Several body-shop customers want a floor-mounted six-axis robot arm for spot-welding car bodies, delivered with its welding gun, to run off the control cabinet we already sell. Plan on 1,500 a year. It's rated for 165 kg on the flange, gun included. Some customers will swap the gun for a gripper, so allow for the load's centre sitting 150 mm beyond the flange and 150 mm off its axis. The wrist has to reach 2.1 m out from the swivel axis at any height from 0.4 to 1.8 m. We need 160° of swivel each way, 115° of wrist bend each way, and 180° each way on forearm roll and tool turn with the gun's hoses fitted. Speeds: at least 90°/s on the three big axes and 130°/s on the wrist. Spots should repeat within 0.3 mm.

The gun needs 4 kN at the tips for up to 40% of the cycle, 100 mm of opening, and standard 16 mm caps to ISO 5821. Existing tools fit a 125 mm bolt circle: ten M10 at 30° steps, two opposite 10 mm dowels in the remaining places, and a 31.5 mm centre recess 6 mm deep. The cabinet gives 200 V three-phase for seven motors and weld power at 600 V, 135 A, and the arm should average 5 kW without welding. Cooling water comes at 4 bar.

The foot and its connectors get 850 x 650 mm of floor, not counting the customer's plugs. The whole thing must stay under 1,500 kg, because that's what the riggers' hoist lifts. It will live in spatter and dripping water over three shifts. If the controller loses one of the big axes, the arm must run into something soft at either end of travel. Aim for a build cost of about €30,000 with the gun and without the cabinet. How and where it's made is up to you.

# The design

**What 165 kg asks of the arm**

1. **Load at the wrist.** The flange stands 225 mm from the wrist centre, so the load's centre is √(375² + 150²) = 404 mm away. That puts 165 × 9.81 × 0.404 = 654 N m on bend and, with the wrist bent, on roll. Turn sees 165 × 9.81 × 0.15 = 243 N m.

2. **Link lengths.** The shoulder sits 285 mm forward and 650 mm up. The farthest point asked for, 2.1 m out and 1.8 m up, is 2,149 mm from it. A 1,150 mm lower arm and a 1,225 mm forearm, offset by 250 mm, stretch to 2,400 mm. The elbow is then still bent 53° at that point. Near straight it would lose outward speed.

**Holding it up without a giant shoulder motor**

3. **A spring balancer at the shoulder.** At full forward reach, arm and load hang about 10,200 N m on the shoulder (an estimate, to be tested).
   - *Bare drive:* 90°/s is 15 rpm, so a 4,000 rpm motor allows 267:1. The 35 N m motor then holds 35 × 267 × 0.8 = 7,500 N m. A larger motor and reducer would cost more and draw holding current all day.
   - *Gas cylinder:* more compact, but it loses pressure and needs recharging.
   - *Coil springs, chosen:* three nested springs give 208 N/mm together and pull on a 140 mm crank. Force rises from 21 kN with the arm upright to 47 kN at full forward lean, where 47 kN × 0.14 m = 6,600 N m. The drive's own share is greatest part way, about 5,000 N m reaching forward and 5,400 N m backward.

4. **Two motor sizes for six axes.** Swivel, shoulder and elbow share one 5.5 kW motor, and the wrist axes share one 1.8 kW motor. This serves the cost aim and keeps spares simple. Each rating below is the lesser of motor torque through the gears at 80% efficiency and reducer capacity.

| Axis | Must hold, N m | Rated / peak, N m | Speed, °/s |
|---|---|---|---|
| Swivel | no weight | 3,100 / 7,800 | 110 |
| Shoulder | about 5,400 | 5,690 / 14,320 | 110 |
| Elbow | about 4,340 | 4,900 / 12,250 | 110 |
| Roll | 654 + hand | 921 / 1,960 | 175 |
| Bend | 654 + hand | 921 / 2,450 | 150 |
| Turn | 243 + hand | 490 / 1,200 | 240 |

   Roll runs its motor fastest: 29.2 rpm × 133.3 = 3,890 rpm.

5. **Cycloidal reducers as the joints.** One arc-minute at 2.5 m is 0.7 mm, so gear play matters. These units have little of it, and their own angular-contact bearings carry the links.

**Keeping motors out of the hand**

6. **Wrist motors at the elbow.** The three weigh 28.6 kg. Moving them 1.1 m out to the wrist would add 28.6 × 9.81 × 1.1 = 310 N m, about all the shoulder has left reaching backward. They stand behind the elbow casing instead and drive three concentric shafts of 40, 30 and 15 mm at their ends. Mitre gears take two of the drives round the corner. The price is more gears, and coupled axes that the controller must cancel.

7. **Iron for the housings, aluminium for the forearm.** Cored ductile-iron castings form the base, turret, lower arm, elbow and wrist. At 1,500 a year the patterns pay, and cores keep the mass down. The forearm is A356 aluminium. Where its tube narrows to 140 mm outside and 114 mm inside, the load gives 1,680 N m / 151,000 mm³ = 11 MPa; the wrist's weight, braking and fatigue must be added to show that the lighter metal is strong enough.

**Hoses that survive a full turn**

8. **A hollow swivel.** A motor on the swivel axis would block the lines. It stands beside the axis and drives through a 22:88 gear pair. A tube of 90 mm bore guards the lines inside the reducer.

9. **A drum round the forearm.** The drive shafts fill the middle of the forearm. A free outside loop long enough for 180° would snag on fixtures. In the drum the lines double back in a loop that rolls at half the roll angle. A 50 mm conduit then slides through a round guide at the wrist.

10. **A swinging swivel stop.** A fixed post and dog use up part of the circle. Here the dog pushes a pawl that swings 23° to either side against a urethane buffer, so ±180° stays free. The shoulder has a buffer at each end, and so has the elbow, where one cast post on the casing carries both. At the backward end a lobe on the lower arm meets the buffer about 2° past the travel; without the lobe the arm would swing some 20° too far. The drive's peak torque presses there with 12,250 / 0.21 = 58,000 N. That acts 77 mm up the post and puts 4,500 N m on its foot, or about 22 MPa over 64 x 140 mm. At the other end it bends the post across its 64 mm: 47 MPa.

**The gun**

11. **Transformer on the gun.** The arm then carries two 600 V, 135 A cores rather than welding current. Two 15 mm aluminium frames clamp the copper arm, the transformer and a 5 kN servo actuator. Laminate, sleeves and ceramic dowels insulate the copper arm from the frames, and the gun from the robot's flange. The actuator's continuous rating is 3 kN, and the duty asks 4 × √0.4 = 2.5 kN.

**How it is made**

- Large housings: sand cast, then milled on joint faces and bores.
- Spur gears: 16MnCr5, turned, hobbed, case-hardened and ground.
- Long shafts: sawn from drawn tube or bar, with ground and splined ends.
- Pins, cartridges, flange and bend cover: turned.
- Sheet brackets and flat plates: laser-cut and folded where needed, with no press tools to pay for.
- Hose guide and drum collar: spun aluminium.
- Drum shells: laser-cut, seam edges rounded by 0.5 mm on both faces, then rolled and painted. Left as cut, those edges could cut a fitter's hand through the paint.
- Balancer springs: hot-coiled alloy bar, ends ground, shot-peened and preset.
- Bought: motors, reducers, mitre gears, bearings, seals, transformer, actuator, connectors.

**Order of assembly and service**

1. Build turret, swivel reducer and centre wheel together, lower them onto the base, and screw them from below.
2. Add swivel motor, shoulder reducer and motor, lower arm, then elbow.
3. Screw the drum's base ring to the elbow. Build forearm, shafts and wrist base on the bench and fit them as one. Add the wrist motors and the rest of the drum.
4. Fit the wrist fork, its gears and the tool flange.
5. Hang the balancer. A jack through its rear hole holds the rod out until the eye is on the crank pin. An M12 screw and its 44 mm washer keep it there; the ball's bore is 35 mm, so an M10 screw's 34 mm washer would slip into it.
6. Fit connectors, harness and gun.

For service, gear rooms have grease inlets and outlet plugs, 6 mm holes take a zeroing gauge, and the encoder battery sits behind a small lid on the connector plate. With the rod free, the balancer's can holds back 18 kN of spring; a warning plate isn't in the model yet.

**Check against the brief**

- 165 kg with the offset centre: not shown, and to be tested. By the estimates above the drives hold it, the shoulder with only about 5% left reaching backward; its moment and the hand's must first be summed from real masses, and stronger springs fitted if it passes 5,690 N m.
- Reach of 2.1 m: met, 2.39 m at 1.8 m height and more at 0.4 m.
- Travel: met at the joints, swivel ±180°, bend ±130°, roll and turn ±205°; how the hoses run at the far ends is to be tested, and the weld cores' 90 mm bend in the drum checked with their maker.
- Speed: met by the gearing, at least 110°/s and 150°/s for 90 and 130; with full load, to be tested.
- Repeatability of 0.3 mm: to be tested, once the reducers' play is summed at the tips.
- Gun: met, 5 kN peak, 120 mm opening, 16 mm caps.
- Tool pattern: met, ten M10 and two 10 mm dowel holes on 125 mm, recess 31.5 x 6 mm.
- 200 V supply and 600 V weld power: met, seven 200 V motors and 81 kVA on a 90 kVA transformer; the cabinet's drives must be checked against the motors. 5 kW average: to be tested.
- Water at 4 bar: both electrodes have feed and return; flow to be tested.
- Floor space: met, 765 x 570 mm of 850 x 650.
- Mass: met, about 1,320 kg with gun by a sum over the pieces, against 1,500 kg. The specified 1,175 kg looks too low, so the first arm must be weighed and the figure put right.
- Spatter and water: sealed bearings, covers and conduit guard against it, but the drum's open mouth needs a shield or proof that its lines stand it; life to be tested.
- Soft stops: fitted at both ends of swivel, shoulder and elbow; stopping from full speed is to be tested. At 2.5 m the load alone brings ½ × 165 × 4.8² = 1,900 J, so the buffers' capacity must be worked out first, and larger ones fitted if it falls short.
- €30,000: not costed; quotes are needed before release. Shared motors, the balancer, iron castings and untooled brackets serve it.

Weak spots: the springs work up to about 760 MPa, so they depend on good bar, peening and presetting. Their fatigue life from 330 to 760 MPa has yet to be worked out. Machined edges of the large castings need deburring by hand.

design.py (build123d, millimetres) builds the pieces and their assembly, and ends with product, the parts list, where each made piece names the folder of its shop programs. Its other words: bodies: what moves as one, the first standing still; joins: how the copies of a body hold; joints: a tree, each at 0 in the pose drawn; stops: copies that meet at the end of a range; loops: pins that close a linkage; couples: gears, screws, belts and cables; followers: pushed along until they touch; springs: their two ends; cables: drawn only; order: each copy with the way it comes from, and how far; show: about six seconds of the product at work; stands: false if it is held, hung or bolted down; mounted: what a wall, door or bench holds; pushed: stays until it is moved on; yearly: how many are made in a year; spec: the ratings, loads, sizes and flows of such a product; drives: what moves each axis; tools: tool points with their payload; tolerances: datums, sizes and fits that matter, by piece. Part 1 of 5:

FILE: design.py
import math
from bisect import bisect
from collections import defaultdict, namedtuple
from functools import cache
from itertools import accumulate

from build123d import *


UP, DOWN, LEFT, RIGHT, FRONT, BACK = (0, 0, 1), (0, 0, -1), (0, 1, 0), (0, -1, 0), (1, 0, 0), (-1, 0, 0)


def polar(r, angle):
    return r * math.cos(math.radians(angle)), r * math.sin(math.radians(angle))


def ring(r, count, start=0):
    return tuple(polar(r, start + 360 * k / count) for k in range(count))


def clusters(r, count, pitch, start=0):
    """Three groups of holes, which lie between the three crankshafts of a cycloidal reducer."""
    return tuple(polar(r, start + third + pitch * (k - (count - 1) / 2)) for third in (0, 120, 240) for k in range(count))


def corners(dx, dy, x=0, y=0):
    return (x + dx, y + dy), (x - dx, y + dy), (x - dx, y - dy), (x + dx, y - dy)


# ---------------------------------------------------------------- Sizes
# Profiles and outlines are lists of corners; a third number rounds the corner, or chamfers it if negative.
LEAD = 0.6  # lead-in chamfer of bores, pilots and shaft ends
C = -LEAD
EDGE_BREAK = 1  # round the milled faces of the base, and round the gun's frames
STOCK = 3  # machining stock on castings
DRAFT = 1.5
FIXTURE_HOLE = 7.5  # holes by which the castings are held for milling
PLAY = 0.04  # comes off every pilot and sliding shaft, and twice off a milled pilot
OVER_SIZE = 0.06  # a pilot's seat is too large to ream, and is milled so much wider for the mill's scatter
TIGHT = 0.01  # interference of a bearing's pressed ring, drawn on the ring and not on its seat
PITCH = {3: 0.5, 4: 0.7, 5: 0.8, 6: 1, 8: 1.25, 10: 1.5, 12: 1.75, 16: 2, 20: 2.5, 36: 3}  # M36 is the fine thread of the rod end
TAP_DRILL = {3: 2.5, 4: 3.3, 5: 4.2, 6: 5, 8: 6.8, 10: 8.5, 12: 10.2, 16: 14, 20: 17.5, 36: 33}
CLEAR = {3: 3.4, 4: 4.5, 5: 5.5, 6: 6.6, 8: 9, 10: 11, 12: 13.5, 16: 17.5, 20: 22}
HEAD = {3: 5.5, 4: 7, 5: 8.5, 6: 10, 8: 13, 10: 16, 12: 18, 16: 24, 20: 30}
HEXAGON = {3: 2.5, 4: 3, 5: 4, 6: 5, 8: 6, 10: 8, 12: 10, 16: 14, 20: 17}
Nut = namedtuple("Nut", "standard m across high insert")
NUTS = {"Lock nut M6": Nut("ISO7040 M6", 6, 10, 5.2, 1.8), "Lock nut M8": Nut("ISO7040 M8", 8, 13, 6.8, 2.4), "Lock nut M10": Nut("ISO7040 M10", 10, 16, 8.4, 3),
        "Jam nut M16": Nut("ISO4035 M16", 16, 24, 8, 0), "Bulkhead nut": Nut("ISO4035 M20x1.5", 20, 30, 10, 0), "Rod end nut": Nut("thin nut ISO 8675 M36x3", 36, 55, 18, 0)}
WASHER, WASHER_T, WASHER_M12 = (10.5, 20), 2, (13, 24, 2.5)  # ISO 7089, M10 and M12
PIN, PIN_SHANK, PIN_HEAD, MASTERING_HOLE = 8, 11, 13, 6  # dowels of the arm; holes for the mastering gauge
Lug = namedtuple("Lug", "m wide t barrel long")
EARTH_LUG, WELD_LUG = Lug(8, 16, 2, 8, 28), Lug(10, 32, 12, 30, 60)

# Axes
SHOULDER_X, SHOULDER_Z, LOWER_ARM, ELBOW_OFFSET, FOREARM, WRIST = 285, 650, 1150, 250, 1225, 225
SWIVEL = 130
LEAN = 5
RAISED = 90 + LEAN
L_RANGE, U_RANGE = (-60, 76), (-82.5, 154)  # U against the lower arm; with L's travel the forearm stands -158.5 to 214 above level
WRIST_TURN = 205

# Bought reducers. z = 0 is the carrier's output face, and z rises toward the motor
Reducer = namedtuple("Reducer", "ratio torque flange pilot carrier bore length case_z flange_z case_holes case_m out_holes out_m through bearing dowel way")
S_GEAR = Reducer(35.6, (3100, 7800), 440, 382, 340, 138, 133, (12, 130), (50, 85), ring(207, 16, 11.25), 12, clusters(140, 3, 30), 16, False,
                 (314, 364, 24), (-140, 0), polar(145, 60))
L_GEAR = Reducer(203.5, (7000, 17500), 395, 353, 315, 58, 170, (10, 140), (72, 110), ring(187, 24), 12, clusters(130, 4, 20, 11), 16, False,
                 (280, 335, 26), polar(130, 71), polar(60, 311))
U_GEAR = Reducer(192.75, (4900, 12250), 325, 284, 253, 58, 137.5, (10, 125), (67, 94), ring(152.5, 16, 11.25), 12, clusters(98, 4, 22, 90), 16, False,
                 (220, 270, 24), polar(98, 30), polar(55, 150))
R_GEAR = Reducer(61, (921, 1960), 184, 156, 136, 58, 75, (5, 75), (18, 40), ring(85, 16, 11.25), 6, clusters(56, 4, 20, 90), 8, True,
                 (122, 148, 13), polar(56, 150), polar(54, 30))
B_GEAR = Reducer(71, (921, 2450), 222, 180, 136, 40, 75, (6, 61), (31, 51), ring(102, 12, 15), 8, clusters(56, 5, 17, 90), 8, True,
                 (122, 160, 16), polar(56, 30), (0, -33))
FLANGE_SCREWS = clusters(43, 4, 17) + clusters(29, 2, 32)
T_GEAR = Reducer(57, (490, 1200), 156, 132, 112, 40, 65, (3, 63), (16, 34), ring(72, 16, 11.25), 5, FLANGE_SCREWS, 6, False,
                 (100, 125, 13), (-43, 0), polar(22, 60))
COLLAR, SUNK_HEADS, GREASE_WAY, EFFICIENCY = 3, 9, 10, 0.8
CORD, GROOVE_W, GROOVE_DEEP, GROOVE_AT = 2.5, 3.4, 2, 5  # O-ring in each case's pilot, behind its flange
# Carrier faces, motor flanges and gear covers are closed with liquid gasket, which isn't drawn
# Each gear room is filled to 85 % through a nipple; the old grease leaves by a plug beyond the gears, which is out meanwhile

# Bought servo motors. z = 0 is the flange's face, and the shaft points up
Motor = namedtuple("Motor", "square plate stator length pilot holes m shaft reach shoulder")
MAIN_MOTOR = Motor(180, 20, 140, 190, 114.3, ring(100, 4, 45), 12, 35, 79, 10)
WRIST_MOTOR = Motor(130, 13, 98, 148, 110, ring(72.5, 4, 45), 8, 24, 55, 8)
MAIN_TORQUE, WRIST_TORQUE = (35, 88), (11.5, 28)  # N m, rated and peak
ENCODER_RIM, LEAD_BORE, REGISTER, TAIL_FLAT = 10, 30, 3, 4
Key = namedtuple("Key", "w h sunk")
KEYS = {24: Key(8, 7, 4), 35: Key(10, 8, 5)}  # DIN 6885
SPLINES = {15: (0.6, 23), 30: (0.6, 48), 40: (0.8, 48)}  # module and teeth of the wrist's 20 degree involute splines, by outside diameter
SPLINE_PLAY, RUN_OUT, NECK_FLANK, SET_SCREW = 0.04, 9, 2.5, 6
RELIEF = {d: d / 2 - 2.5 * module for d, (module, teeth) in SPLINES.items()}  # radius of the neck into which the hob runs out

# Stops: a urethane buffer on the first flank of a cast post, which is met a little beyond the range
Post = namedtuple("Post", "outline foot high level")
BUFFER_D, BUFFER_H, BUFFER_STUD, OVERRUN = 50, 30, 18, 1.5

# Ball bearings: bore, outside, width
B6002, B6006, B6008, B6906, B6818, B6824 = (15, 32, 9), (30, 55, 13), (40, 68, 15), (30, 47, 9), (90, 115, 13), (120, 150, 16)
GE40, GE40_BALL, GE40_INNER = (40, 62, 22), 53, 28  # ISO 12240-1: the inner ring is the wider
HK1812, NEEDLE_RING = (18, 24, 12), (15, 18, 16.5)  # ISO 3245 drawn cup, and its hardened inner ring
GE40_DEEP, SHIM = (GE40[2] + GE40_INNER) / 2, (15, 21, 1)  # DIN 988
TUBE_SEAL, MOTOR_SEAL, ROLL_SEAL = (100, 125, 12), (55, 72, 8), (40, 55, 8)

# Base
FOOT, FOOT_WAIST, FOOT_T = 285, 262, 30
ANCHORS, DOWELS = corners(250, 200) + corners(145, 240), ((225, 250), (-225, -250))
DECK_Z, S_GEAR_Z, BASE_TOP = 200, 235, 240
BOX_X, BOX_W, BOX_H, HOSE_WINDOW_X = -FOOT - 153, 280, 210, -345
BOX_DEEP, EARTH_Y, HARNESS_WINDOW_Z = 190, 100, 107.5
WINDOWS = {"Harness": (150, 115, 25), "Hose": (90, 60, 22)}  # width, height, corner
GROMMETS, GROMMET_T, GROMMET_SQUEEZE = {"Harness": (90, 90, 40), "Hose": (46, 36, 8)}, 12, 1.5
PANEL_T, GASKET_T = 4, 2
PORT, PORT_HOLE, PORT_LONG = 20, 20.5, 16  # bulkhead fittings M20 x 1.5
PANEL_SCREWS = corners(129, 92) + ((0, 92), (0, -92), (-129, 0))
WATER_SCREWS, WATER_PORTS = ((129, 35), (129, -35)), corners(20, 20, 195, 0)
PANEL_PORTS = {"media": ((-85, 58), (92, 58)), "weld": ((-88, -55), (-28, -55)), "air": ((42, 58),)}
INLETS = {"power": (54, 0, 100, 52), "encoder": (70, -58, 50, 26)}  # middle, opening
CONTACTS = {"power": ((9, 5), (12, 3), (15, 1.6)), "encoder": ((15, 1),) * 3}  # rows of pins: count, diameter
BATTERY_BAY = (-62, 3, 80, 56)
BOARD_W, BOARD_H, BOARD_T, STANDOFF_H = 72, 48, 1.6, 8
BOARD_SCREWS, BATTERY_PLUG = corners(31, 19), (14, -18)
CELL_AT, CELL_PEGS = (-26, 5.5), ((2.75, 6), (49.23, -6))  # Keystone 2460 holder for an AA cell, from its plus pin
LID_T, LID_SCREWS = 2, corners(46, 22)
TUBE_D, TUBE_TOP = 100, 470
CABLE_TUBE = [(45, DECK_Z, -1.5), (TUBE_D / 2 + 0.045, DECK_Z, C), (TUBE_D / 2 + 0.045, BASE_TOP), (TUBE_D / 2, BASE_TOP + 1),
              (TUBE_D / 2, TUBE_TOP, -1.5), (45, TUBE_TOP, -1.5)]
# S stop: a dog under the table swings a pawl on the box against either of two buffers, so that a full turn stays free
PAWL_X, PAWL_Z, PAWL_LONG, PAWL_HALF, PAWL_SWING, STOP_T = -385, 228, 170, 22, 23, 25
# The pawl's left half: its flared head stays in the dog's way until the buffer is squeezed and the pawl lies on the post
PAWL = [(0, PAWL_HALF), (130, PAWL_HALF), (PAWL_LONG, 32, 3)]
PIVOT_D, PIVOT_LONG, PIVOT_SUNK = 20, 30, 4.1  # ISO 7379
DOG_X, DOG_EAR = 240, 22
DOG = [(90, 0), (90, -DOG_EAR, 3), (45, -DOG_EAR, 3), (20, -65, 10), (20, -90, 3)]  # its left half
DOG_SCREWS = tuple((DOG_X + STOP_T / 2, y) for y in (-79, -58, 58, 79))

# Turret
TABLE_Z, TABLE_R = S_GEAR_Z + S_GEAR.flange_z[1], 285
Spur = namedtuple("Spur", "module teeth z0 z1 phase")
BACKLASH = 0.15
S_WHEEL_Z, S_BEARING_Z, S_MOTOR_Z = 394, 424, 472
S_WHEEL_TEETH, S_PINION_TEETH = Spur(3, 88, 0, 26, 0), Spur(3, 22, 50, 80, 0)
S_MOTOR_X = -S_WHEEL_TEETH.module * (S_WHEEL_TEETH.teeth + S_PINION_TEETH.teeth) / 2
S_WHEEL_SCREWS = ring(102, 8)
PEDESTAL_HALF, S_INLET, L_INLET = 98, ((0, -430),), ((0, 135),)
S_WHEEL = [(53, 4), (60, 4), (60, 0, C), (135, 0, C), (135, 26, C), (64, 26), (64, 30), (60, 30), (60, 45, C), (53, 45, C)]
S_PINION = [(17.5, 10, C), (27, 10, C), (27, 50), (36, 50, C), (36, 80, C), (17.5, 80, C)]
BOWL_R, L_GEAR_Y, L_MOTOR_Y = 275, -200, 8
L_SEAT_Y = L_GEAR_Y + L_GEAR.flange_z[1]
OUTRIGGER_X, OUTRIGGER_Z, OUTRIGGER_END = -230, 450, -622
L_POST = [(218, 20), (273, 9), (273, 27), (218, 39)]  # radius, and degrees beyond the lobe that meets it
TABLE_HOLES = tuple(polar(262, -a) for a in (40, 80, 120, 150, -50, -90))
BOWL_HOLES = tuple(polar(228, a) for a in (-20, 15, 55, 95, 175, 195))

# Lower arm, along z from the L axis. Rows: z, half width, inner face, outer face, fullness
ARM_PARTING = -225
ARM_ROWS = [(60, 158, -152, -243, 5), (190, 138, -144, -246, 5), (310, 122, -112, -249, 4.5), (500, 113, -105, -259, 4.5),
            (740, 108, -112, -279, 4.5), (840, 106, -128, -288, 4.5), (930, 106, -181, -294, 4.5), (995, 112, -212, -297, 4.5),
            (1090, 130, -214, -298, 4.5)]
U_GEAR_Y, L_DISH_Y, U_DISH_Y = -262, -236, -292
LOBE_ANGLES = (137, 43)
LOBES = tuple(polar(210, angle) for angle in LOBE_ANGLES)
CRANK, CRANK_D, CRANK_FACE_Y = polar(140, 169), 45, -355.5  # the balancer's dead centre lies where the arm stands upright
CLAMP_PADS = ((380, -261), (780, -291))  # z, face
CORE_HOLE, SADDLE_SCREWS = 64, ((-54, 0), (54, 0))
ARM_OUTLETS = (polar(55, 30), polar(55, 250))
ARM_GATE, ARM_GATE_Z = (36, 12, 12), -201  # width, and height to each side of the parting

# Balancer, along z from its trunnions toward the crank pin
TRUNNION = Vector(-415, -375, 755)
BALANCER_R, BALANCER_IN, BALANCER_REAR, BALANCER_JOINT, BALANCER_FRONT, SPRING_FLOOR = 133, 118, -195, -55, 295, 272
BOSS_Y, BRACKET_Y, BRACKET_T, PIN_D = 158, 185, 50, 50
CAN_SCREWS, PIN_SCREWS, PIN_HEADS = ring(140.5, 12, 15), ring(35, 4, 45), 6
BRACKET_SCREWS = corners(100, 42, OUTRIGGER_X - TRUNNION.X)
BRACKET_DROP, BRACKET_HOLES = OUTRIGGER_Z - TRUNNION.Z, ((50, -78), (100, -255), (150, -222), (200, -250))
CAN_FLANGE_T, CAN_PILOT = 12, 244
VENTS = ring(75, 3, 60)
ROD_D, ROD_LONG, ROD_BUSH, WIPER = 50, 632, (50.08, 55.08, 50), (50, 60, 7)
EYE_D, EYE_W, EYE_BALL, EYE_HEAD, EYE_T, EYE_M, EYE_SHANK = 35, 25, 47, 82, 21, 36, (58, 140)  # ISO 12240-4, series E, size 35
EYE_REACH = 80
Spring = namedtuple("Spring", "d wire coils free step")  # three nested springs, 208 N/mm, 21 to 47 kN, each piloted on a step at both ends
SPRING_BAR = "61SiCr7 to EN 10089, 1550 MPa"  # they work between 330 and 760 MPa, for which they are hot-coiled, shot-peened and preset
SPRINGS = {"Outer": Spring(222, 28, 7, 516, 0), "Middle": Spring(158, 20, 10, 505, 8), "Inner": Spring(110, 14, 14, 484, 16)}
SPRING_STEPS = [(coil.d / 2 - coil.wire - 1.5, coil.step) for coil in SPRINGS.values()]
SPRING_SEAT = [(11, -16, C), (17, -16), (17, -24), (60, -24), (111, -14, -1), (111, 0, -1), *(corner for r, z in SPRING_STEPS for corner in ((r, z), (r, z + 8, -1))),
               (ROD_D / 2 + 0.1, 24, C), (ROD_D / 2 + 0.1, 0), (11, 0)]
PIN_SHOULDER = BOSS_Y - BRACKET_Y - BRACKET_T / 2
TRUNNION_PIN = [(0, PIN_SHOULDER - GE40_INNER), (20, PIN_SHOULDER - GE40_INNER, C), (20, PIN_SHOULDER), (22.5, PIN_SHOULDER), ((PIN_D - PLAY) / 2, -BRACKET_T),
                ((PIN_D - PLAY) / 2, 0), (46, 0, C), (46, 12, -2), (0, 12)]
CRANK_PIN = [(0, -60), (CRANK_D / 2 + 0.035, -60, -1), (CRANK_D / 2 + 0.035, 0), (28, 0, C), (28, 4, C), (20, 4), (20, 7), (EYE_D / 2 - PLAY / 4, 7),
             (EYE_D / 2 - PLAY / 4, 6.5 + EYE_W, C), (0, 6.5 + EYE_W)]

# Elbow casing and forearm, along z on the R axis from abreast of the U axis
U_SEAT_Y, U_MOTOR_Y, ELBOW_R = U_GEAR_Y + U_GEAR.flange_z[1], -94, 172
U_POST = [(134, 185), (142, 262), (78, 268), (38, 142), (106, 120)]  # the first flank's buffer meets the lower arm's side, the fourth's its lobe
U_LOBE = polar(225, 227.5)  # from the U axis
PLATE_Z, CASE_REAR, CASE_FRONT, CASE_HALF = 195, 215, 318, 138
CASE_OUTLINE = [(-82, -100, 38), (-10, -100, 38), (122, -40, 32), (122, 40, 32), (-10, 100, 38), (-82, 100, 38)]
PLATE_SCREWS = ((-109, 0), (-109, 96), (-109, -96), (-11, 127), (-11, -127), (62, 93), (62, -93), (143, 33), (143, -33))
RIB_HOLES, ELBOW_PORTS = ((-127, -40), (-127, 70)), (polar(112, 0), polar(112, 90))
WEB_HOLES = ((-76, -190),)
PLATE_DOWELS, PLATE_SUNK, PLATE_PORTS = ((25, 112), (25, -112)), 7, ((40, 78), (40, -78))
WRIST_MODULE, PAIR_TEETH, FACE = 2, 86, 16
WHEEL_TEETH = {"R": 59, "B": 54, "T": 49}  # each pinion passes clear of the wheels behind its own
PINION_TEETH = {axis: PAIR_TEETH - teeth for axis, teeth in WHEEL_TEETH.items()}
FIRST_STAGE = {"S": S_WHEEL_TEETH.teeth / S_PINION_TEETH.teeth} | {axis: WHEEL_TEETH[axis] / PINION_TEETH[axis] for axis in "RBT"}
MOTOR_R = WRIST_MODULE * PAIR_TEETH / 2
MOTOR_ANGLE, MESH_Z = {"R": 0, "B": 122, "T": -122}, {"R": 253, "B": 235, "T": 217}
RIM = {axis: [(WRIST_MODULE * (teeth + 2) / 2, z, C) for z in (0, FACE)] for axis, teeth in WHEEL_TEETH.items()}
MINOR = {d: d / 2 - 2 * module for d, (module, teeth) in SPLINES.items()}  # a hub's radius before it is broached
WHEELS = {  # from the rear of the teeth; the bearing of the next shaft floats in each, with 1 to spare
    "T": [(MINOR[15], -5, -0.3), (10, -5), (10, 0), *RIM["T"], (10, FACE), (10, 18), (7.5, 18, -0.3), (7.5, 18 - RUN_OUT), (MINOR[15], 18 - RUN_OUT)],
    "B": [(MINOR[30], 10), (16, 10), (16, 0, C), *RIM["B"], (21, FACE), (21, 33, C), (17.7, 33), (17.7, 35), (15, 35, -0.3), (15, 35 - RUN_OUT), (MINOR[30], 35 - RUN_OUT)],
    "R": [(MINOR[40], 27), (23.5, 27), (23.5, 0, C), *RIM["R"], (30, FACE), (30, 50, C), (24, 50), (24, 52), (20, 52, -0.3), (20, 52 - RUN_OUT), (MINOR[40], 52 - RUN_OUT)],
}
R_WHEEL_LOCK_Z = 46
Shaft = namedtuple("Shaft", "d bar bore rear shoulders front splines")  # d at the ground ends; how far each end is splined
SHAFTS = {"R": Shaft(40, 41, 33, 281, (320, 884), 954.5, (296, 930)), "B": Shaft(30, 31, 20, 246, (279, 987), 1189, (261, 1178)),
          "T": Shaft(15, 16, 0, 203, (244, 1174.5), 1209.5, (226, 1200))}
FOREARM_PILOT, FOREARM_FLANGE_T, FOREARM_R, FOREARM_SCREWS, FOREARM_DOWEL = 124, 24, 70, ring(92, 12, 15), (92, 0)
BEARING_KEEPERS, T_BEARING_Z, ROLL_SEAL_Z = ring(41, 3, 60), 202, 895
CIRCLIP, CIRCLIP_GROOVE = (28, 33.7, 1.2), (33.7, 1.3)  # DIN 472, 32 x 1.2
COLLAR_Z, R_GEAR_Z = 882, 985
R_SEAT_Z = R_GEAR_Z - R_GEAR.flange_z[1]

# Forearm drum, hose guide, harness brackets
DRUM_R, DRUM_T, DRUM_FOOT, DRUM_TOP, DRUM_RING_T, DRUM_GAP = 133, 2, CASE_FRONT + 0.5, 640, 15, 0.5  # the gap is half the seam, in degrees
DRUM_EDGE = 0.5  # rounds the shells' seam edges on both faces, to spare a fitter's hands
DRUM_RING = [(108, 0, C), (DRUM_R, 0, C), (DRUM_R, DRUM_RING_T, C), (108, DRUM_RING_T, C)]
DRUM_TOP_RING = [(125, 0, C), (DRUM_R - 0.1, 0, C), (DRUM_R - 0.1, DRUM_RING_T, C), (125, DRUM_RING_T, C)]
DRUM_INLET = (119, 171, 356, 424)  # angles, heights
DRUM_BANDS, BAND_W, BAND_T = ((535, -86), (587, -37)), 20, 1.5  # lower edge, and where the lugs stand
DRUM_SCREWS = (22.5, 67.5, 112.5, 157.5)  # angles on each half shell
DRUM_ROWS = (CASE_FRONT + DRUM_RING_T / 2, DRUM_TOP - 14)
DRUM_RING_SCREWS = tuple(polar(121, a) for a in (35, 125, 235, 325))
DRUM_COLLAR = [(122, 0), (127, 0, 3), (128, 22, 6), (DRUM_R + DRUM_T + 0.2, 30, 4), (DRUM_R + DRUM_T + 0.2, 64)]  # inside, from the mouth
COLLAR_TOP = 674
HOSE_GUIDE = [(8, 0), (70, 0, 8), (104, 36, 30), (110, 96, 8), (125, 104)]  # inside, from the floor
GUIDE_T, GUIDE_WINDOW, GUIDE_WINDOW_Z, GUIDE_WINDOWS, GUIDE_SCREWS = 2, 66, 60, (90, -20), ring(45, 4, 45)
STRAP_T, STRAP_W, BRACKET_SHEET = 3, 40, 4
SADDLE = [(-68, 0), (-40, 0), (-40, 66), (40, 66), (40, 0), (68, 0)]
BUNDLE, WRAP_T, BUNDLE_Z = [(-14, -10, 23), (23, -16, 14), (24, 20, 7), (-24, 20, 7)], 4, 36  # motor harness, weld cable and the outer hoses, in a saddle
CONDUIT_D, CONDUIT_CLIP = 50, [(-59, 0), (-32, 0), (-19, 49), (19, 49), (32, 0), (59, 0)]
CARRIER_PAD, CARRIER_Y, CARRIER_T, CARRIER_CLIPS, CARRIER_SCREWS = 76, 96, 8, (-365, -275), corners(23, 10, 0, -218)  # from the wrist centre
CARRIER = [(34, -198, 5), (34, -255, 5), (59, -255, 5), (59, -295, 5), (25, -295, 5), (25, -345, 5), (59, -345, 5), (59, -385, 5)]  # its half
HARNESS_STAND, STAND_W, STAND_SADDLE_X = [(-46, 0), (50, 0), (50, 130), (110, 130)], 140, 84
TURRET_SADDLE = (-150, -425)
CLIP_SCREWS = ((-47, 0), (47, 0))
HARNESS_ARM, HARNESS_ARM_W, HARNESS_ARM_T, HARNESS_ARM_TILT = [(-30, 0), (80, 0), (80, 266), (269, 266)], 80, 8, 21
HARNESS_ARM_AT, HARNESS_ARM_SCREWS, HARNESS_SADDLE_X = (-46, 268), corners(17, 24), 200
STAY_Z, STAY_W, STAY_SADDLE, STAY_SCREWS = 105, 44, 140, corners(24, 12)  # out on the harness arm, and up from it to a full saddle
JUNCTION, JUNCTION_W, JUNCTION_AT = [(-16, 0), (70, 0), (70, 145)], 244, (-40, 320)
JUNCTION_SCREWS, JUNCTION_EARTH = corners(14, 24, 9, 48), (128, 95)
JUNCTION_PORTS = {"water": corners(20, 20, 50, -78), "weld": ((32, -15), (78, -15)), "air": ((120, -15),), "gun": ((115, -98), (115, -58)),
                  "media": ((32, 32), (78, 32))}  # out from the casing, and down along it
ENTRY_FRAME, ENTRY_T, ENTRY_SCREWS = (62, 88, 65, 36), 17, corners(41.5, 16)  # the cut-out of a size 10B housing
ENTRY_HOLES = {axis: ((x, 8), (x, -9)) for axis, x in zip("BTR", (-20, 0, 20))}
MAIN_LEADS, WRIST_LEADS, WELD_CORE, EARTH_CORE = (15, 7), (11, 7), 13, 7  # power and encoder
TAG_CORD = 14

# Wrist, from the wrist centre
NECK_ROWS = [(-222, 72, 72, 2), (-190, 65, 67, 2), (-160, 49, 57, 2.4), (-120, 47, 56, 2.8), (-30, 47, 55, 2.8)]  # z, half x, half y, fullness
HEAD_R, HEAD_HALF, NECK_BORE, B_GEAR_Y = 73, 60, 80, -57
CHEEK_IN, CHEEK_R, CHEEK_Y, GEAR_FLOOR, COVER_T = 63, 78, 108, 80, 6
B_SEAT_Y, B_COVER_Y = B_GEAR_Y - B_GEAR.flange_z[0], B_GEAR_Y - B_GEAR.flange_z[1]
Mitre = namedtuple("Mitre", "module teeth face bore hub nose back")
B_MITRE, T_MITRE = Mitre(2.5, 28, 13, 30, 48, 38, 56), Mitre(2, 20, 9, 15, 27, 20, 34)
CROSS_TEETH = Spur(2, 54, 85, 99, 0.25)
CROSS_Z = CROSS_TEETH.module * CROSS_TEETH.teeth
CROSS_SPLINES, CROSS_BEARINGS, NOSE_D = (T_MITRE.back - RUN_OUT, 82 + RUN_OUT), (34, 73), 46
CROSS_GEAR = [(7.5, 82, -0.3), (10, 82), (10, 85), (56, 85, C), (56, 99, C), (MINOR[15], 99, -0.3), (MINOR[15], CROSS_SPLINES[1]), (7.5, CROSS_SPLINES[1])]
CROSS_SHAFT = [(0, 15.5), (7.5, 15.5, C), (7.5, 43), (9, 43), (9, 73), (7.5, 73), (7.5, 98.5, C), (0, 98.5)]
CARTRIDGE_BORE = [(16, 81.5, C), (16, 72.8), (13, 72.8), (13, 43), (16, 43), (16, 35, C), ((NOSE_D - PLAY) / 2, 35, C)]
WRIST_TRUNNION = CARTRIDGE_BORE + [((NOSE_D - PLAY) / 2, HEAD_HALF), (49, HEAD_HALF, C), (49, 66), (45, 66), (45, 81.5, C)]
CROSS_CARTRIDGE = CARTRIDGE_BORE + [((NOSE_D - PLAY) / 2, 72), (35.5, 72, C), (35.5, 77, C), (21, 77), (21, 81.5, C)]
BEVEL_SEAT, BEVEL_SEAT_DEEP = 92, 40
BEVEL_CARTRIDGE = [(24, 15), (27.5, 15), (27.5, 0.5, C), (BEVEL_SEAT / 2 + 0.035, 0.5, C), (BEVEL_SEAT / 2 + 0.035, BEVEL_SEAT_DEEP, -1), (34, BEVEL_SEAT_DEEP),
                   (34, 183, C), (27.5, 183, C), (27.5, 171), (24, 171)]
TRUNNION_HEADS, CARTRIDGE_HEADS, B_COVER_HEADS, COVER_NIPPLE = 75, 77, 12, ((-15, 55),)
TRUNNION_SCREWS, CARTRIDGE_SCREWS = ring(33, 6), ring(29, 4, 45)
COVER_SCREWS = tuple((x, y - shift) for shift, start in ((0, 0), (CROSS_Z, 180)) for x, y in (polar(69, start + a) for a in (0, 55, 125, 180)))
B_COVER = [(0, 35), (77, 35), (79, 11), (90, 11), (90, 0, C), (115, 0, C), (115, 21, -3), (90, 21), (86, 42, -3), (0, 42)]
FLANGE_T = 16
T_GEAR_Z = WRIST - FLANGE_T
T_SEAT_Z = T_GEAR_Z - T_GEAR.flange_z[1]
TOOL_FLANGE = [(0, -3), (20 - PLAY / 2, -3, C), (20 - PLAY / 2, 0), (72.5, 0, C), (72.5, FLANGE_T, C), (15.75, FLANGE_T, C), (15.75, 10), (0, 10)]
TOOL_THREADS = tuple(polar(62.5, a) for a in range(0, 360, 30) if a % 180 != 90)
TOOL_DOWELS, TOOL_FLAT, CLUSTER_DEEP = ring(62.5, 2, 90), 70, 7

# Gun, along z from the tool flange
ADAPTER_H, ADAPTER_FLOOR, GUN_PLATE, GUN_PLATE_T, FRAME_T = 109, 16, 196, 15, 15
# Laminate, sleeves and ceramic dowels insulate the copper arm from the gun's body, and the body from the robot
ARM_T, ARM_INSULATION, FLANGE_INSULATION, SLEEVE_D, SLEEVE_HOLE, SLEEVE_FLANGE = 30, 2.5, 3, 14, 14.5, (22, 2)
FRAME_GAP, GUN_PIN, GUN_PIN_LONG = ARM_T + 2 * ARM_INSULATION, 10, 30
GUN_ADAPTER = [(11.5, -5, C), (15.75 - PLAY / 2, -5, C), (15.75 - PLAY / 2, 0), (80, 0, -1), (82, 30), (98, 88), (98, ADAPTER_H, -1),
               (73, ADAPTER_H, -1), (73, ADAPTER_FLOOR), (11.5, ADAPTER_FLOOR, C)]
ADAPTER_SCREWS, GUN_PLATE_SCREWS = ring(62.5, 6), tuple(polar(86, a) for a in (-40, 0, 40, 140, 180, 220))
POST_W, POST_H, POST_SCREWS = 150, 130, ((0, -50), (0, 0), (0, 50))
GUN_PLATE_PINS, POST_PINS = ring(86, 2, 20), ((0, -25), (0, 25))  # the dowel holes are reamed with the electrodes lined up
GUN_FRAME = [(-75, 145, 8), (70, 145, 8), (70, 835, 30), (10, 915, 60), (-6, 1005, 12), (-119, 1005, 12), (-128, 800, 60), (-166, 715, 20),
             (-166, 590, 20), (-75, 470, 60)]
FRAME_WINDOW = [(-35, 320, 18), (30, 320, 18), (30, 470, 18), (-5, 540, 18), (-5, 720, 18), (-62, 720, 18), (-62, 570, 18), (-35, 500, 18)]
ARM_Y, ARM_FOOT, ARM_TOP, ARM_BEND, ARM_W, ARM_TIP = -62, 755, 1058, 70, 44, -255
FRAME_POST, FRAME_ACTUATOR = corners(40, 28, 0, 200), corners(25, 47, -120, 653)
FRAME_TRANSFORMER, FRAME_ARM = ((40, 560), (40, 770)), tuple((ARM_Y, z) for z in (775, 815, 915, 965))
FRAME_PINS = {"post": ((-55, 200), (55, 200)), "actuator": ((-120, 606), (-120, 700)), "arm": ((ARM_Y, 795), (ARM_Y, 890))}
FRAME_EARTH = (50, 420)
CONDUIT_Y, CONDUIT_Z = 200, 278
CONDUIT_BRACKET_SCREWS = ((15, CONDUIT_Z), (50, CONDUIT_Z))
ELECTRODE_Y, TRANSFORMER_Y, GUN_STROKE = -228, 116, 120
BELT_CASE_TOP, GUN_MOTOR_X, GUN_MOTOR_SCREWS = 400, -165, corners(50, 50)
TIP_H, CAP_D, CAP_H, CAP_SOCKET, TAPER_D, TAPER_LONG = 58, 16, 20, 10, 12, 8  # cap ISO 5821 B 16 x 20, on its 1:10 taper
CAP_Z = TIP_H - CAP_H
SHANK_M, SHANK_PITCH, SHANK_THREAD, SHANK_RELIEF, SHANK_BORE = 16, 1.5, 15, (13.7, 3), 8.5  # screwed in with sealant
SHANK_COLLAR, SHANK_FLATS, SOCKET_THREAD, WAY_THREAD = 10, 21, 17.5, 6.5  # the collar's face carries the current
ELECTRODE = [(0, -SHANK_THREAD), (SHANK_M / 2, -SHANK_THREAD, -1), (SHANK_M / 2, 0), (12, 0), (12, SHANK_COLLAR), (10, SHANK_COLLAR), (10, 30), (CAP_D / 2, CAP_Z - 3),
             (TAPER_D / 2 + 3 / 20, CAP_Z - 3), (TAPER_D / 2 - TAPER_LONG / 20, CAP_Z + TAPER_LONG), (0, CAP_Z + TAPER_LONG)]
HOLDER_H, HOLDER_W, HOLDER_BACK, SOCKET_DEEP = 72, 40, 22, 23
# The weld jumper's lugs stand level at half stroke and lean toward the tips, so that it keeps one arch outside the frame's bolts,
# and bends on more than four diameters over the whole stroke
LUG_X, LUG_Z, LUG_LEAN = 58, 54, 15
ROD_TOP = ARM_TOP - ARM_W / 2 - 2 * TIP_H - GUN_STROKE - HOLDER_H
WATER_WAYS, WATER_TUBE = ((0, 36), (0, 19)), (-31, TIP_H - 14)  # feed and return under an electrode's shoulder; the tube's ends
TRANSFORMER_HALF, TRANSFORMER_TOP, POLE_H, POLE_Y = 52, 830, 32, (95, 140)
TRANSFORMER_PORTS = {"moving": ((100, -745), (100, -765)), "fixed": ((135, -808), (108, -798))}
TRANSFORMER_FOOT, PRIMARY_Z, WATER_STUBS = 490, 450, corners(39, 22, 0, TRANSFORMER_Y)
GUN_MOTOR_PLUGS = ((175, 16), (230, 11))  # height on the motor, radius
BUS_W, BUS_T, BUS_BEND, BUS_SCREW_Z, BUS_END = 25, 16, 32, 940, 16
BUS_Y, BUS_Z = ARM_Y + ARM_W / 2, TRANSFORMER_TOP + POLE_H


# ---------------------------------------------------------------- Sketches and features
def facing(way, x=0, y=0, z=0):
    """The plane through a point that looks that way; its own x is +X, or +Y if it looks along X."""
    return Plane(origin=(x, y, z), x_dir=LEFT if way[0] else FRONT, z_dir=way)


def outline(points):
    with BuildSketch() as sketch:
        Polygon(*[p[:2] for p in points], align=None)
        for x, y, size in (p for p in points if len(p) == 3):
            corner = sketch.vertices().sort_by_distance((x, y, 0))[0]
            fillet(corner, size) if size > 0 else chamfer(corner, -size)
    face = sketch.face()
    return face if face.normal_at().Z > 0 else -face


def oblong(x0, x1, y0, y1, r=0):
    return outline([(x, y, r) if r else (x, y) for x, y in ((x0, y0), (x1, y0), (x1, y1), (x0, y1))])


def window(w, h, r, more=0):
    return oblong(-w / 2 - more, w / 2 + more, -h / 2 - more, h / 2 + more, r + more)


def disc(r, x=0, y=0):
    return Face(Wire.make_circle(r, Plane((x, y, 0))))


def belted(circles, inset=0):
    """The outline of a belt drawn anticlockwise round circles (x, y, r)."""
    circles = [(x, y, r - inset) for x, y, r in circles]
    pairs = list(zip(circles, circles[1:] + circles[:1]))
    ways = [math.degrees(math.atan2(b[1] - a[1], b[0] - a[0]) - math.acos((a[2] - b[2]) / math.dist(a[:2], b[:2]))) for a, b in pairs]
    edges = []
    for k, (a, b) in enumerate(pairs):
        start, wrap = ways[k - 1], (ways[k] - ways[k - 1]) % 360
        arc = [Vector(a[:2]) + Vector(polar(a[2], start + wrap * share)) for share in (0, 0.5, 1)]
        edges += [Edge.make_three_point_arc(*arc), Edge.make_line(arc[2], Vector(b[:2]) + Vector(polar(b[2], ways[k])))]
    return Face(Wire(edges))


def strip(line, t):
    """The section of sheet whose right face follows the line; a corner's number is its radius on that face."""
    points = [Vector(p[:2]) for p in line]
    ways = [(b - a).normalized() for a, b in zip(points, points[1:])]
    far = []
    for p, at, a, b in zip(line, points, ways[:1] + ways, ways + ways[-1:]):
        corner = at + Vector(-a.Y - b.Y, a.X + b.X) * (t / (1 + a.dot(b)))
        far.append((corner.X, corner.Y, *(r - t * math.copysign(1, a.cross(b).Z) for r in p[2:])))
    return outline(line + far[::-1])


def bend_radius(t):
    return t if t < 6 else 1.25 * t


def with_bends(line, t):
    """Gives each corner of a folded strip its radius."""
    turns = [(b[0] - a[0]) * (c[1] - b[1]) - (b[1] - a[1]) * (c[0] - b[0]) for a, b, c in zip(line, line[1:], line[2:])]
    return [line[0], *((*p, bend_radius(t) + t * (turn > 0)) for p, turn in zip(line[1:], turns)), line[-1]]


def drafted(face, plane, ahead, behind=0, edge=0, angle=DRAFT):
    """A block that tapers away from a plane, to one side or both, with its far edges rounded."""
    with BuildPart() as block:
        extrude(face, ahead, taper=angle)
        if behind:
            extrude(-face, behind, taper=angle)
        if edge:
            levels = block.edges().group_by(Axis.Z)
            fillet(levels[-1] + (levels[0] if behind else []), edge)
    return plane * block.part


def turned(profile, plane=Plane.XY, mode=Mode.ADD):
    revolve(plane * (Plane.XZ * outline(profile)), Axis(plane.origin, plane.z_dir), mode=mode)


def prism(face, plane, start, end, mode=Mode.ADD):
    extrude(plane.offset(start) * face, end - start, dir=plane.z_dir, mode=mode)


def blend(part, radius):
    """Fillets the inside corners that the last feature made."""
    fillet(part.edges(Select.NEW), radius)


def sink(profile, plane, points):
    cutter = Solid.revolve(Plane.XZ * outline(profile), 360, Axis.Z)
    add([plane * Pos(x, y) * cutter for x, y in points], mode=Mode.SUBTRACT)


def holes(plane, points, d, depth, above=0):
    sink([(0, above), (0, -depth), (d / 2, -depth), (d / 2, above)], plane, points)


def seat(plane, d, depth, points=((0, 0),)):
    """A flat-bottomed bore with a lead-in."""
    sink([(0, 0), (0, -depth), (d / 2, -depth), (d / 2, -LEAD), (d / 2 + LEAD, 0)], plane, points)


def pilot_seat(plane, d, depth, points=((0, 0),)):
    seat(plane, d + OVER_SIZE, depth, points)


def blind(plane, points, d, depth, drill, deeper, tip=140):
    end = depth + deeper
    point = drill / 2 * math.tan(math.radians(90 - tip / 2))
    sink([(0, 0), (0, -end - point), (drill / 2, -end), (drill / 2, -depth), (d / 2, -depth), (d / 2, 0)], plane, points)


def tapped(plane, points, m, depth):
    blind(plane, points, m, depth, TAP_DRILL[m], 2 * PITCH[m])


def reamed(plane, points, d, depth):
    blind(plane, points, d, depth, d - (0.2 if d <= 13 else 0.5), 1.5)


def port(plane, points, depth):
    """A drilled way for grease or water, tapped M8 at its mouth."""
    blind(plane, points, 8, 7, TAP_DRILL[8], depth - 7)


def dowel_hole(plane, at):
    reamed(plane, [at], PIN, PIN_SHANK + 1)


def mastering_hole(way, x, y, z):
    """Both links of a joint have one; at the joint's zero the two lie side by side and take the pins of one gauge."""
    reamed(facing(way, x, y, z), [(0, 0)], MASTERING_HOLE, 11)


def radial(r, angle, z):
    return Plane(origin=(*polar(r, angle), z), x_dir=UP, z_dir=(*polar(1, angle), 0))


def add_post(post):
    a, b, c = map(Vector, post.outline[:3])
    anticlockwise = post.outline[::1 if (b - a).cross(c - b).Z > 0 else -1]
    add(drafted(outline([(*corner, 8) for corner in anticlockwise]), post.foot, post.high, edge=2.5))


def buffer_seat(post):
    a, b, c = (post.foot.from_local_coords(corner) for corner in post.outline[:3])
    up, slope = post.foot.z_dir, math.tan(math.radians(DRAFT))
    out = (b - a).cross((b - a).cross(c - b)).normalized()
    return Plane(origin=(a + b) / 2 + (up - out * slope) * post.level, x_dir=b - a, z_dir=out + up * slope)


def buffer_holes(*posts):
    for post in posts:
        tapped(buffer_seat(post), [(0, 0)], 12, BUFFER_STUD + 4)


def skim(plane, face, high=12):
    """Takes the stock off a face of a casting."""
    prism(face, plane, 0, high, Mode.SUBTRACT)


def flipped(points):
    """A hole pattern as seen from the other side."""
    return [(x, -y) for x, y in points]


def both_halves(half):
    return half + [(-x, *rest) for x, *rest in half[::-1]]


def keyway_top(d):
    return d / 2 + KEYS[d].h - KEYS[d].sunk + 0.3


def keyway(d, z0, z1):
    prism(oblong(0, keyway_top(d), -KEYS[d].w / 2, KEYS[d].w / 2), Plane.XY, z0, z1, Mode.SUBTRACT)


def key_outline(d, long):
    r = KEYS[d].w / 2
    return belted([(0, r - long / 2, r), (0, long / 2 - r, r)])


def half_tooth(module, teeth, r, backlash=BACKLASH):
    """Half the angle that a 20 degree involute tooth covers at a radius."""
    pitch_r, pressure = module * teeth / 2, math.radians(20)
    rolled = math.acos(min(1, pitch_r * math.cos(pressure) / r))
    return math.degrees((math.pi * module / 2 - backlash) / 2 / pitch_r + math.tan(pressure) - pressure - math.tan(rolled) + rolled)


def tooth_gap(module, teeth, backlash=BACKLASH):
    pitch_r, step = module * teeth / 2, 360 / teeth
    root, tip = pitch_r - 1.25 * module, pitch_r + 1.1 * module
    foot = max(root, pitch_r * math.cos(math.radians(20)))
    flank = [polar(r, step / 2 - half_tooth(module, teeth, r, backlash)) for r in (root, foot, pitch_r, tip)]
    with BuildSketch() as gap:
        with BuildLine():
            for side in (flank, flipped(flank)):
                ThreePointArc(*side[1:])
                if foot > root:
                    Line(*side[:2])
            for end in (0, -1):
                Line(flank[end], flipped(flank)[end])
        make_face()
    return gap.face()


def cut_teeth(spur, backlash=BACKLASH):
    module, teeth, z0, z1, phase = spur
    cutter = Solid.extrude(tooth_gap(module, teeth, backlash), (0, 0, z1 - z0))
    add([Pos(0, 0, z0) * Rot(0, 0, 360 / teeth * (k + 0.5 + phase)) * cutter for k in range(teeth)], mode=Mode.SUBTRACT)


def cut_spline(d, end, last):
    """Hobbed from a shaft's end to a neck."""
    prism(disc(d) - disc(RELIEF[d]), facing(UP if last > end else DOWN, z=last), 0, RUN_OUT, Mode.SUBTRACT)
    cut_teeth(Spur(*SPLINES[d], *sorted((end, last)), 0), SPLINE_PLAY)


def neck_floor(d, end, last):
    """Where the floor of a long shaft's neck begins and ends; its flanks are rounded."""
    flank = math.sqrt(NECK_FLANK ** 2 - (RELIEF[d] + NECK_FLANK - d / 2) ** 2)
    return sorted((last, last + math.copysign(RUN_OUT - flank, last - end)))


def spline_corners(d):
    """The broach's section."""
    module, teeth = SPLINES[d]
    flank = [(r, half_tooth(module, teeth, r, 0)) for r in (MINOR[d] - 0.15, d / 2 - 1.2 * module, d / 2 + 0.03)]
    return [polar(r, 360 * k / teeth + side * half) for k in range(teeth) for side in (-1, 1) for r, half in flank[::-side]]


def broach(d, z0, z1):
    prism(outline(spline_corners(d)), Plane.XY, z0, z1, Mode.SUBTRACT)


def section(z, half, mid, y0, y1, fullness):
    """A rounded section across z, widest at y = mid; fullness 2 is an ellipse, 5 nearly square."""
    edges = []
    for high in (y0 - mid, y1 - mid):
        lean = math.tan(math.radians(2)) * abs(high) * (fullness > 3)
        turns = [k * math.pi / 400 for k in range(401)]
        rise = [math.sin(t) ** (2 / fullness) if 0 < k < 400 else 0 for k, t in enumerate(turns)]
        fine = [Vector((half - lean * r) * math.copysign(abs(math.cos(t)) ** (2 / fullness), math.cos(t)), mid + high * r, z) for t, r in zip(turns, rise)]
        run = [0, *accumulate((b - a).length for a, b in zip(fine, fine[1:]))]
        spots = [(bisect(run, run[-1] * k / 12) - 1, run[-1] * k / 12) for k in range(1, 12)]
        points = [fine[0], *(fine[i] + (fine[i + 1] - fine[i]) * ((s - run[i]) / (run[i + 1] - run[i])) for i, s in spots), fine[-1]]
        ways = [Vector(-lean, way * high, 0).normalized() * (run[-1] / 12) for way in (1, -1)]
        edges.append(Edge.make_spline(points, ways, parameters=list(range(13)), scale=False))
    return Wire(edges)


def evenly(rows, count):
    """Rows at even steps, on curves that pass through the given ones and never overshoot them."""
    rates = [[(v - u) / (b[0] - a[0]) for u, v in zip(a, b)] for a, b in zip(rows, rows[1:])]
    slopes = [rates[0], *([2 * p * q / (p + q) if p * q > 0 else 0 for p, q in zip(a, b)] for a, b in zip(rates, rates[1:])), rates[-1]]
    for i in range(count):
        z = rows[0][0] + (rows[-1][0] - rows[0][0]) * i / (count - 1)
        k = min(bisect([r[0] for r in rows], z), len(rows) - 1) - 1
        h = rows[k + 1][0] - rows[k][0]
        t = (z - rows[k][0]) / h
        yield [(1 + 2 * t) * (1 - t) ** 2 * a + t * (1 - t) ** 2 * h * p + t * t * (3 - 2 * t) * b + t * t * (t - 1) * h * q
               for a, b, p, q in zip(rows[k], rows[k + 1], slopes[k], slopes[k + 1])]


def motor_seat(plane, motor, depth):
    pilot_seat(plane, motor.pilot, depth)
    tapped(plane, motor.holes, motor.m, 18)


def seal_seat(plane):
    """Behind a main motor: the seat of the lip seal that runs on the reducer's input gear."""
    seat(plane.offset(-6), MOTOR_SEAL[1], 15)
    holes(plane, [(0, 0)], 62, 34)


# ---------------------------------------------------------------- Base
BOX_FACE = Plane(origin=(BOX_X, 0, BOX_H / 2), x_dir=RIGHT, z_dir=BACK)
EARTH_FACE = facing(BACK, BOX_X + BOX_DEEP, EARTH_Y, BOX_H / 2)
HARNESS_WINDOW, HOSE_WINDOW = facing(FRONT, BOX_X + BOX_DEEP, 0, HARNESS_WINDOW_Z), facing(LEFT, HOSE_WINDOW_X, -BOX_W / 2, BOX_H / 2)
PAWL_SEAT, S_OUTLET = facing(UP, PAWL_X, 0, PAWL_Z), radial(205, 60, S_GEAR_Z - 7)
S_POSTS = [Post([(x, side * (PAWL_HALF + BUFFER_H + y)) for x, y in ((28, -1), (98, -1), (98, 45), (28, 45))],
                Plane(origin=(PAWL_X, 0, BOX_H), x_dir=polar(1, side * PAWL_SWING), z_dir=UP), 68, 38) for side in (1, -1)]


@cache
def base_room():
    with BuildPart() as room:
        turned([(0, -STOCK), (230, -STOCK), (214, 190, 10), (176, DECK_Z + 4, 5), (170, DECK_Z - STOCK), (110, DECK_Z - STOCK),
                (104, DECK_Z + 2, 4), (46, DECK_Z + 2), (46, BASE_TOP + STOCK), (0, BASE_TOP + STOCK)])
        rear = facing(FRONT, BOX_X, 0, BOX_H / 2)
        prism(oblong(-118, 118, -81, 81, 12), rear, 0, 24)
        prism(oblong(-129, 129, -92, 92, 12), rear, 22, BOX_DEEP)
        prism(window(*WINDOWS["Harness"]), HARNESS_WINDOW, -10, 70)
        prism(window(*WINDOWS["Hose"]), HOSE_WINDOW, -10, 40)
    return room.part


@cache
def base_skin():
    eighth = [(FOOT_WAIST, 85, 30), (FOOT, 115, 20), (FOOT, 240, 20)]
    quarter = eighth + [(y, x, r) for x, y, r in eighth[::-1]]
    half = quarter + [(-x, y, r) for x, y, r in quarter[::-1]]
    floor = facing(UP, z=-STOCK)
    with BuildPart() as skin:
        turned([(0, -STOCK), (246, -STOCK), (229, 216, 10), (205, 218, 5), (204, BASE_TOP + STOCK), (0, BASE_TOP + STOCK)], Plane.XY.rotated((0, 0, 180)))
        add([Rot(0, 0, a) * drafted(oblong(190, 278, -24, 24, 21), floor, 200, edge=8, angle=3) for a in (45, 135, 225, 315)])
        blend(skin, 12)
        add(drafted(outline(half + [(x, -y, r) for x, y, r in half[::-1]]), floor, FOOT_T + 2 + STOCK, edge=4))
        blend(skin, 8)
        add(drafted(oblong(BOX_X - 30, -150, -BOX_W / 2 - 4, BOX_W / 2 + 4, 12), floor, BOX_H + STOCK, edge=4, angle=1))
        blend(skin, 5)
        split(bisect_by=facing(FRONT, BOX_X))
        add(drafted(oblong(-35, 78, -134, 134, 12), facing(UP, PAWL_X, 0, BOX_H), 12, edge=3))
        add(drafted(disc(PAWL_HALF + 2), facing(UP, PAWL_X, 0, BOX_H), PAWL_Z + STOCK - BOX_H))
        for post in S_POSTS:
            add_post(post)
    return skin.part


@cache
def make_base():
    with BuildPart() as base:
        add(base_skin())
        add(base_room(), mode=Mode.SUBTRACT)
        split(bisect_by=Plane.XY)
        top, deck = facing(UP, z=BASE_TOP), facing(UP, z=S_GEAR_Z)
        skim(top, disc(220))
        sole, crown = (base.faces().filter_by(Plane.XY).sort_by_distance((0, 0, z))[0] for z in (-BASE_TOP, BASE_TOP))
        rims = sole.outer_wire(), sole.inner_wires().sort_by(SortBy.LENGTH)[-1], crown.outer_wire()
        chamfer([edge for rim in rims for edge in rim.edges()], EDGE_BREAK)
        pilot_seat(top, S_GEAR.carrier, BASE_TOP - S_GEAR_Z)
        seat(deck, TUBE_D, 40)
        holes(facing(DOWN, z=DECK_Z), flipped(S_GEAR.out_holes), 27, 0, above=4)
        holes(deck, S_GEAR.out_holes, CLEAR[S_GEAR.out_m], 40)
        holes(facing(UP, z=FOOT_T), ANCHORS, 40, 0, above=4)
        holes(facing(DOWN), ANCHORS, 22, FOOT_T)
        holes(facing(DOWN), DOWELS, 12, FOOT_T + 4)
        tapped(BOX_FACE, PANEL_SCREWS + WATER_SCREWS, 6, 13)
        tapped(EARTH_FACE, [(0, 0)], EARTH_LUG.m, 14)
        dowel_hole(deck, S_GEAR.dowel)
        holes(deck, [S_GEAR.way], CLEAR[8], 12)
        port(S_OUTLET, [(0, 0)], 60)
        skim(PAWL_SEAT, disc(PAWL_HALF + 3))
        seat(PAWL_SEAT, PIVOT_D, PIVOT_SUNK)
        holes(PAWL_SEAT, [(0, 0)], 16, 35)
        buffer_holes(*S_POSTS)
        mastering_hole(LEFT, 0, 205, 229)
    return base.part


# ---------------------------------------------------------------- Turret
SADDLE_SEAT = Plane(origin=(*TURRET_SADDLE, OUTRIGGER_Z), x_dir=LEFT, z_dir=UP)
PEDESTAL_SIDE = facing(LEFT, S_MOTOR_X, PEDESTAL_HALF)


def shoulder(way, y):
    return facing(way, SHOULDER_X, y, SHOULDER_Z)


BOWL_RIM = shoulder(RIGHT, 70).rotated((10, 0, 0))
L_POSTS = [Post([polar(r, lobe - end + side * (OVERRUN + angle)) for r, angle in L_POST], shoulder(RIGHT, -18), 192, 162)
           for lobe, end, side in zip(LOBE_ANGLES, L_RANGE, (1, -1))]

@cache
def turret_bowl():
    """The dish round the L axis; its rim sweeps out under the motor and down to the table."""
    with BuildPart() as bowl:
        turned([(0, -22), (163, -22, 6), (165, -59), (172.5, -60), (173.5, L_SEAT_Y - STOCK), (203, L_SEAT_Y - STOCK), (206, -20, 8), (252, -20, 8),
                (255, -76, 6), (BOWL_R - 3, -76, 8), (BOWL_R, 0), (BOWL_R - 6, 200), (257, 200), (251, 2, 16), (0, 2)], shoulder(LEFT, 0).rotated((0, 125, 0)))
        split(bisect_by=BOWL_RIM)
        add(drafted(oblong(-98, 98, -98, 98, 24), shoulder(LEFT, 0), L_MOTOR_Y + STOCK, angle=10))
        blend(bowl, 5)
        for post in L_POSTS:
            add_post(post)
            middle = (Vector(post.outline[0]) + Vector(post.outline[-1])) / 2
            add(drafted(belted([(*tuple(middle + (Vector(end) - middle) * 0.6)[:2], 26) for end in post.outline[::3]]), post.foot, 60, edge=4))
    return bowl.part


@cache
def turret_skin():
    with BuildPart() as chin:
        add(drafted(outline([(60, 420, 10), (200, 326, 10), (290, 326, 80), (430, 395, 300), (512, 506, 10), (285, 560, 10), (52, 520, 10)]),
                    Plane.XZ, 64, 130, edge=5))
        holes(shoulder(LEFT, 200), [(0, 0)], 2 * BOWL_R - 24, 400)
        split(bisect_by=BOWL_RIM.offset(6))
    with BuildPart() as skin:
        turned([(0, TABLE_Z - STOCK), (224, TABLE_Z - STOCK), (228, TABLE_Z + 5, 3), (TABLE_R, TABLE_Z + 5), (TABLE_R, 350, 6), (232, 357, 12),
                (218, 388, 14), (176, 396, 10), (164, 444, 14), (96, 449, 6), (90, 462, 4), (0, 470)], Plane.XY.rotated((0, 0, 180)))
        add(drafted(oblong(S_MOTOR_X - 99, S_MOTOR_X + 99, 340, S_MOTOR_Z + 5, 10), Plane.XZ, PEDESTAL_HALF, PEDESTAL_HALF, edge=6))
        add(drafted(oblong(OUTRIGGER_X - 144, OUTRIGGER_X + 144, TABLE_Z + 6, OUTRIGGER_Z + 14, 18), Plane.XZ, -OUTRIGGER_END, 30, edge=8, angle=1))
        add([chin.part, turret_bowl()])
        add(drafted(oblong(DOG_X - 3, DOG_X + STOP_T + 3, -93, 93, 3), facing(DOWN, z=TABLE_Z + 7), 7 + STOCK))
    return skin.part


@cache
def turret_room():
    with BuildPart() as room:
        turned([(0, TABLE_Z - STOCK), (188, TABLE_Z - STOCK), (188, 363), (178, 363), (176, 372, 4), (147, 374, 8), (143, 431, 8),
                (91, 431, 3), (89, 423), (56, 423), (56, 500), (0, 500)])
        turned([(0, 371), (78, 371, 10), (78, 444, 10), (45, 444), (45, 500), (0, 500)], facing(UP, S_MOTOR_X))
        beam = [(-350, OUTRIGGER_END - 30, 10), (-110, OUTRIGGER_END - 30, 10), (-110, -212, 14), (-205, -122, 30), (-278, -112, 14), (-282, 8, 14), (-350, 8, 14)]
        add(drafted(outline(beam), facing(UP, z=385), 33, 35, edge=8))
        root = [(-345, -260, 12), (-104, -260, 12), (-104, -136, 14), (-142, -100, 30), (-215, -88, 30), (-262, -30, 30), (-262, 4, 14), (-345, 4, 14)]
        add(drafted(outline(root), facing(UP, z=395), 22, 15, edge=7))
        add(drafted(oblong(234, 330, -45, 45, 20), facing(UP, z=TABLE_Z - STOCK), 58, edge=10))
    return room.part


@cache
def make_turret():
    with BuildPart() as turret:
        add(turret_skin())
        add(turret_room(), mode=Mode.SUBTRACT)
        under = facing(DOWN, z=TABLE_Z)
        skim(under, disc(TABLE_R + 5))
        pilot_seat(under, S_GEAR.pilot, 47)
        tapped(under, S_GEAR.case_holes, S_GEAR.case_m, 23)
        seat(facing(DOWN, z=S_BEARING_Z - 1), B6824[1], B6824[2] + 1)
        seat(facing(DOWN, z=S_BEARING_Z + B6824[2]), 136, 2)
        seat(facing(DOWN, z=S_BEARING_Z + B6824[2] + 2), TUBE_SEAL[1], TUBE_SEAL[2])
        pedestal = facing(UP, S_MOTOR_X, 0, S_MOTOR_Z)
        skim(pedestal, oblong(-105, 105, -105, 105), 25)
        motor_seat(pedestal, MAIN_MOTOR, 6)
        port(PEDESTAL_SIDE, S_INLET, 30)
        skim(facing(UP, OUTRIGGER_X, 0, OUTRIGGER_Z), oblong(-150, 150, OUTRIGGER_END - 5, -125), 25)
        for side in (-1, 1):
            tapped(facing(UP, TRUNNION.X, TRUNNION.Y + side * BRACKET_Y, OUTRIGGER_Z), BRACKET_SCREWS, 16, 23)
        tapped(SADDLE_SEAT, SADDLE_SCREWS, 8, 16)
        face = shoulder(RIGHT, L_SEAT_Y)
        skim(face, disc(205), 4)
        pilot_seat(face, L_GEAR.pilot, 33)
        tapped(face, L_GEAR.case_holes, L_GEAR.case_m, 25)
        buffer_holes(*L_POSTS)
        pad = shoulder(LEFT, L_MOTOR_Y)
        skim(pad, disc(150))
        motor_seat(pad, MAIN_MOTOR, 6)
        seal_seat(pad)
        holes(shoulder(RIGHT, -24), BOWL_HOLES, FIXTURE_HOLE, 30)
        holes(under, TABLE_HOLES, FIXTURE_HOLE, 40)
        tapped(under, DOG_SCREWS, 12, 21)
        holes(pad, L_INLET, 8, 34)
        mastering_hole(LEFT, 0, TABLE_R, TABLE_Z + 15)
        mastering_hole(FRONT, SHOULDER_X + BOWL_R, -50, SHOULDER_Z)
    return turret.part


# ---------------------------------------------------------------- Lower arm
def arm_side(way, y, z=0):
    return facing(way, 0, y, z)


@cache
def lower_arm_skin():
    parting = arm_side(RIGHT, ARM_PARTING)
    with BuildPart() as skin:
        add(Solid.make_loft([section(z, half, ARM_PARTING, inner, outer, n) for z, half, inner, outer, n in evenly(ARM_ROWS, 24)]))
        turned([(0, -80), (196, -80, 4), (200, 0), (198, 28, 16), (0, 28)], parting.rotated((0, 90, 0)))
        blend(skin, 12)
        turned([(0, -16), (159, -16, 3), (160, 0), (156, 80, 14), (0, 80)], arm_side(RIGHT, ARM_PARTING, LOWER_ARM).rotated((0, -90, 0)))
        blend(skin, 12)
        for x, z in LOBES:
            add(drafted(belted([(x, z, 40), (x * 0.7, z * 0.7, 56)]), parting, 12, 72, edge=8))
        add(drafted(belted([(*U_LOBE, 40), (U_LOBE[0] / 2, U_LOBE[1] / 2, 40)]), arm_side(RIGHT, ARM_PARTING, LOWER_ARM), 60, 12, edge=4))
        for z, floor, r in ((0, L_DISH_Y, 158), (LOWER_ARM, U_DISH_Y, 124)):
            turned([(0, 2), (r, 2, 8), (r + 24, 30), (0, 30)], arm_side(RIGHT, floor, z), Mode.SUBTRACT)
        turned([(0, 0), (44, 0), (40, 12, 4), (0, 12)], arm_side(RIGHT, U_DISH_Y, LOWER_ARM))
        turned([(0, 0), (56, 0), (49, 40, 60), (38, ARM_PARTING - CRANK_FACE_Y + STOCK), (0, ARM_PARTING - CRANK_FACE_Y + STOCK)],
               facing(RIGHT, CRANK[0], ARM_PARTING, CRANK[1]))
        for z, face in CLAMP_PADS:
            add(drafted(oblong(-76, 76, -50, 50, 20), arm_side(RIGHT, face + 22, z), 22 + STOCK, angle=10))
            blend(skin, 8)
        turned([(0, -7), (80, -7, 3), (84, STOCK), (153, STOCK), (154, 7), (180.5, 7, 3), (183.5, 66), (0, 66)], arm_side(LEFT, L_GEAR_Y), Mode.SUBTRACT)
    return skin.part


@cache
def lower_arm_room():
    wall = 15
    rows = [row for row in evenly(ARM_ROWS, 30) if 200 < row[0] < 980]
    with BuildPart() as room:
        add(Solid.make_loft([section(z, half - wall - 2, (inner + outer) / 2 - 10, inner - wall - 3, outer + wall, 3.5) for z, half, inner, outer, n in rows]))
        for z, face in CLAMP_PADS:
            prism(disc(CORE_HOLE / 2), arm_side(RIGHT, face, z), -50, STOCK)
        prism(disc(CRANK_D / 2 - STOCK, *CRANK), Plane.XZ, -CRANK_FACE_Y - 110, STOCK - CRANK_FACE_Y)
        turned([(0, -7), (68, -7, 3), (72, STOCK), (122, STOCK), (123, 7), (145, 7, 2), (146, 54), (0, 54)], arm_side(LEFT, U_GEAR_Y, LOWER_ARM))
    return room.part
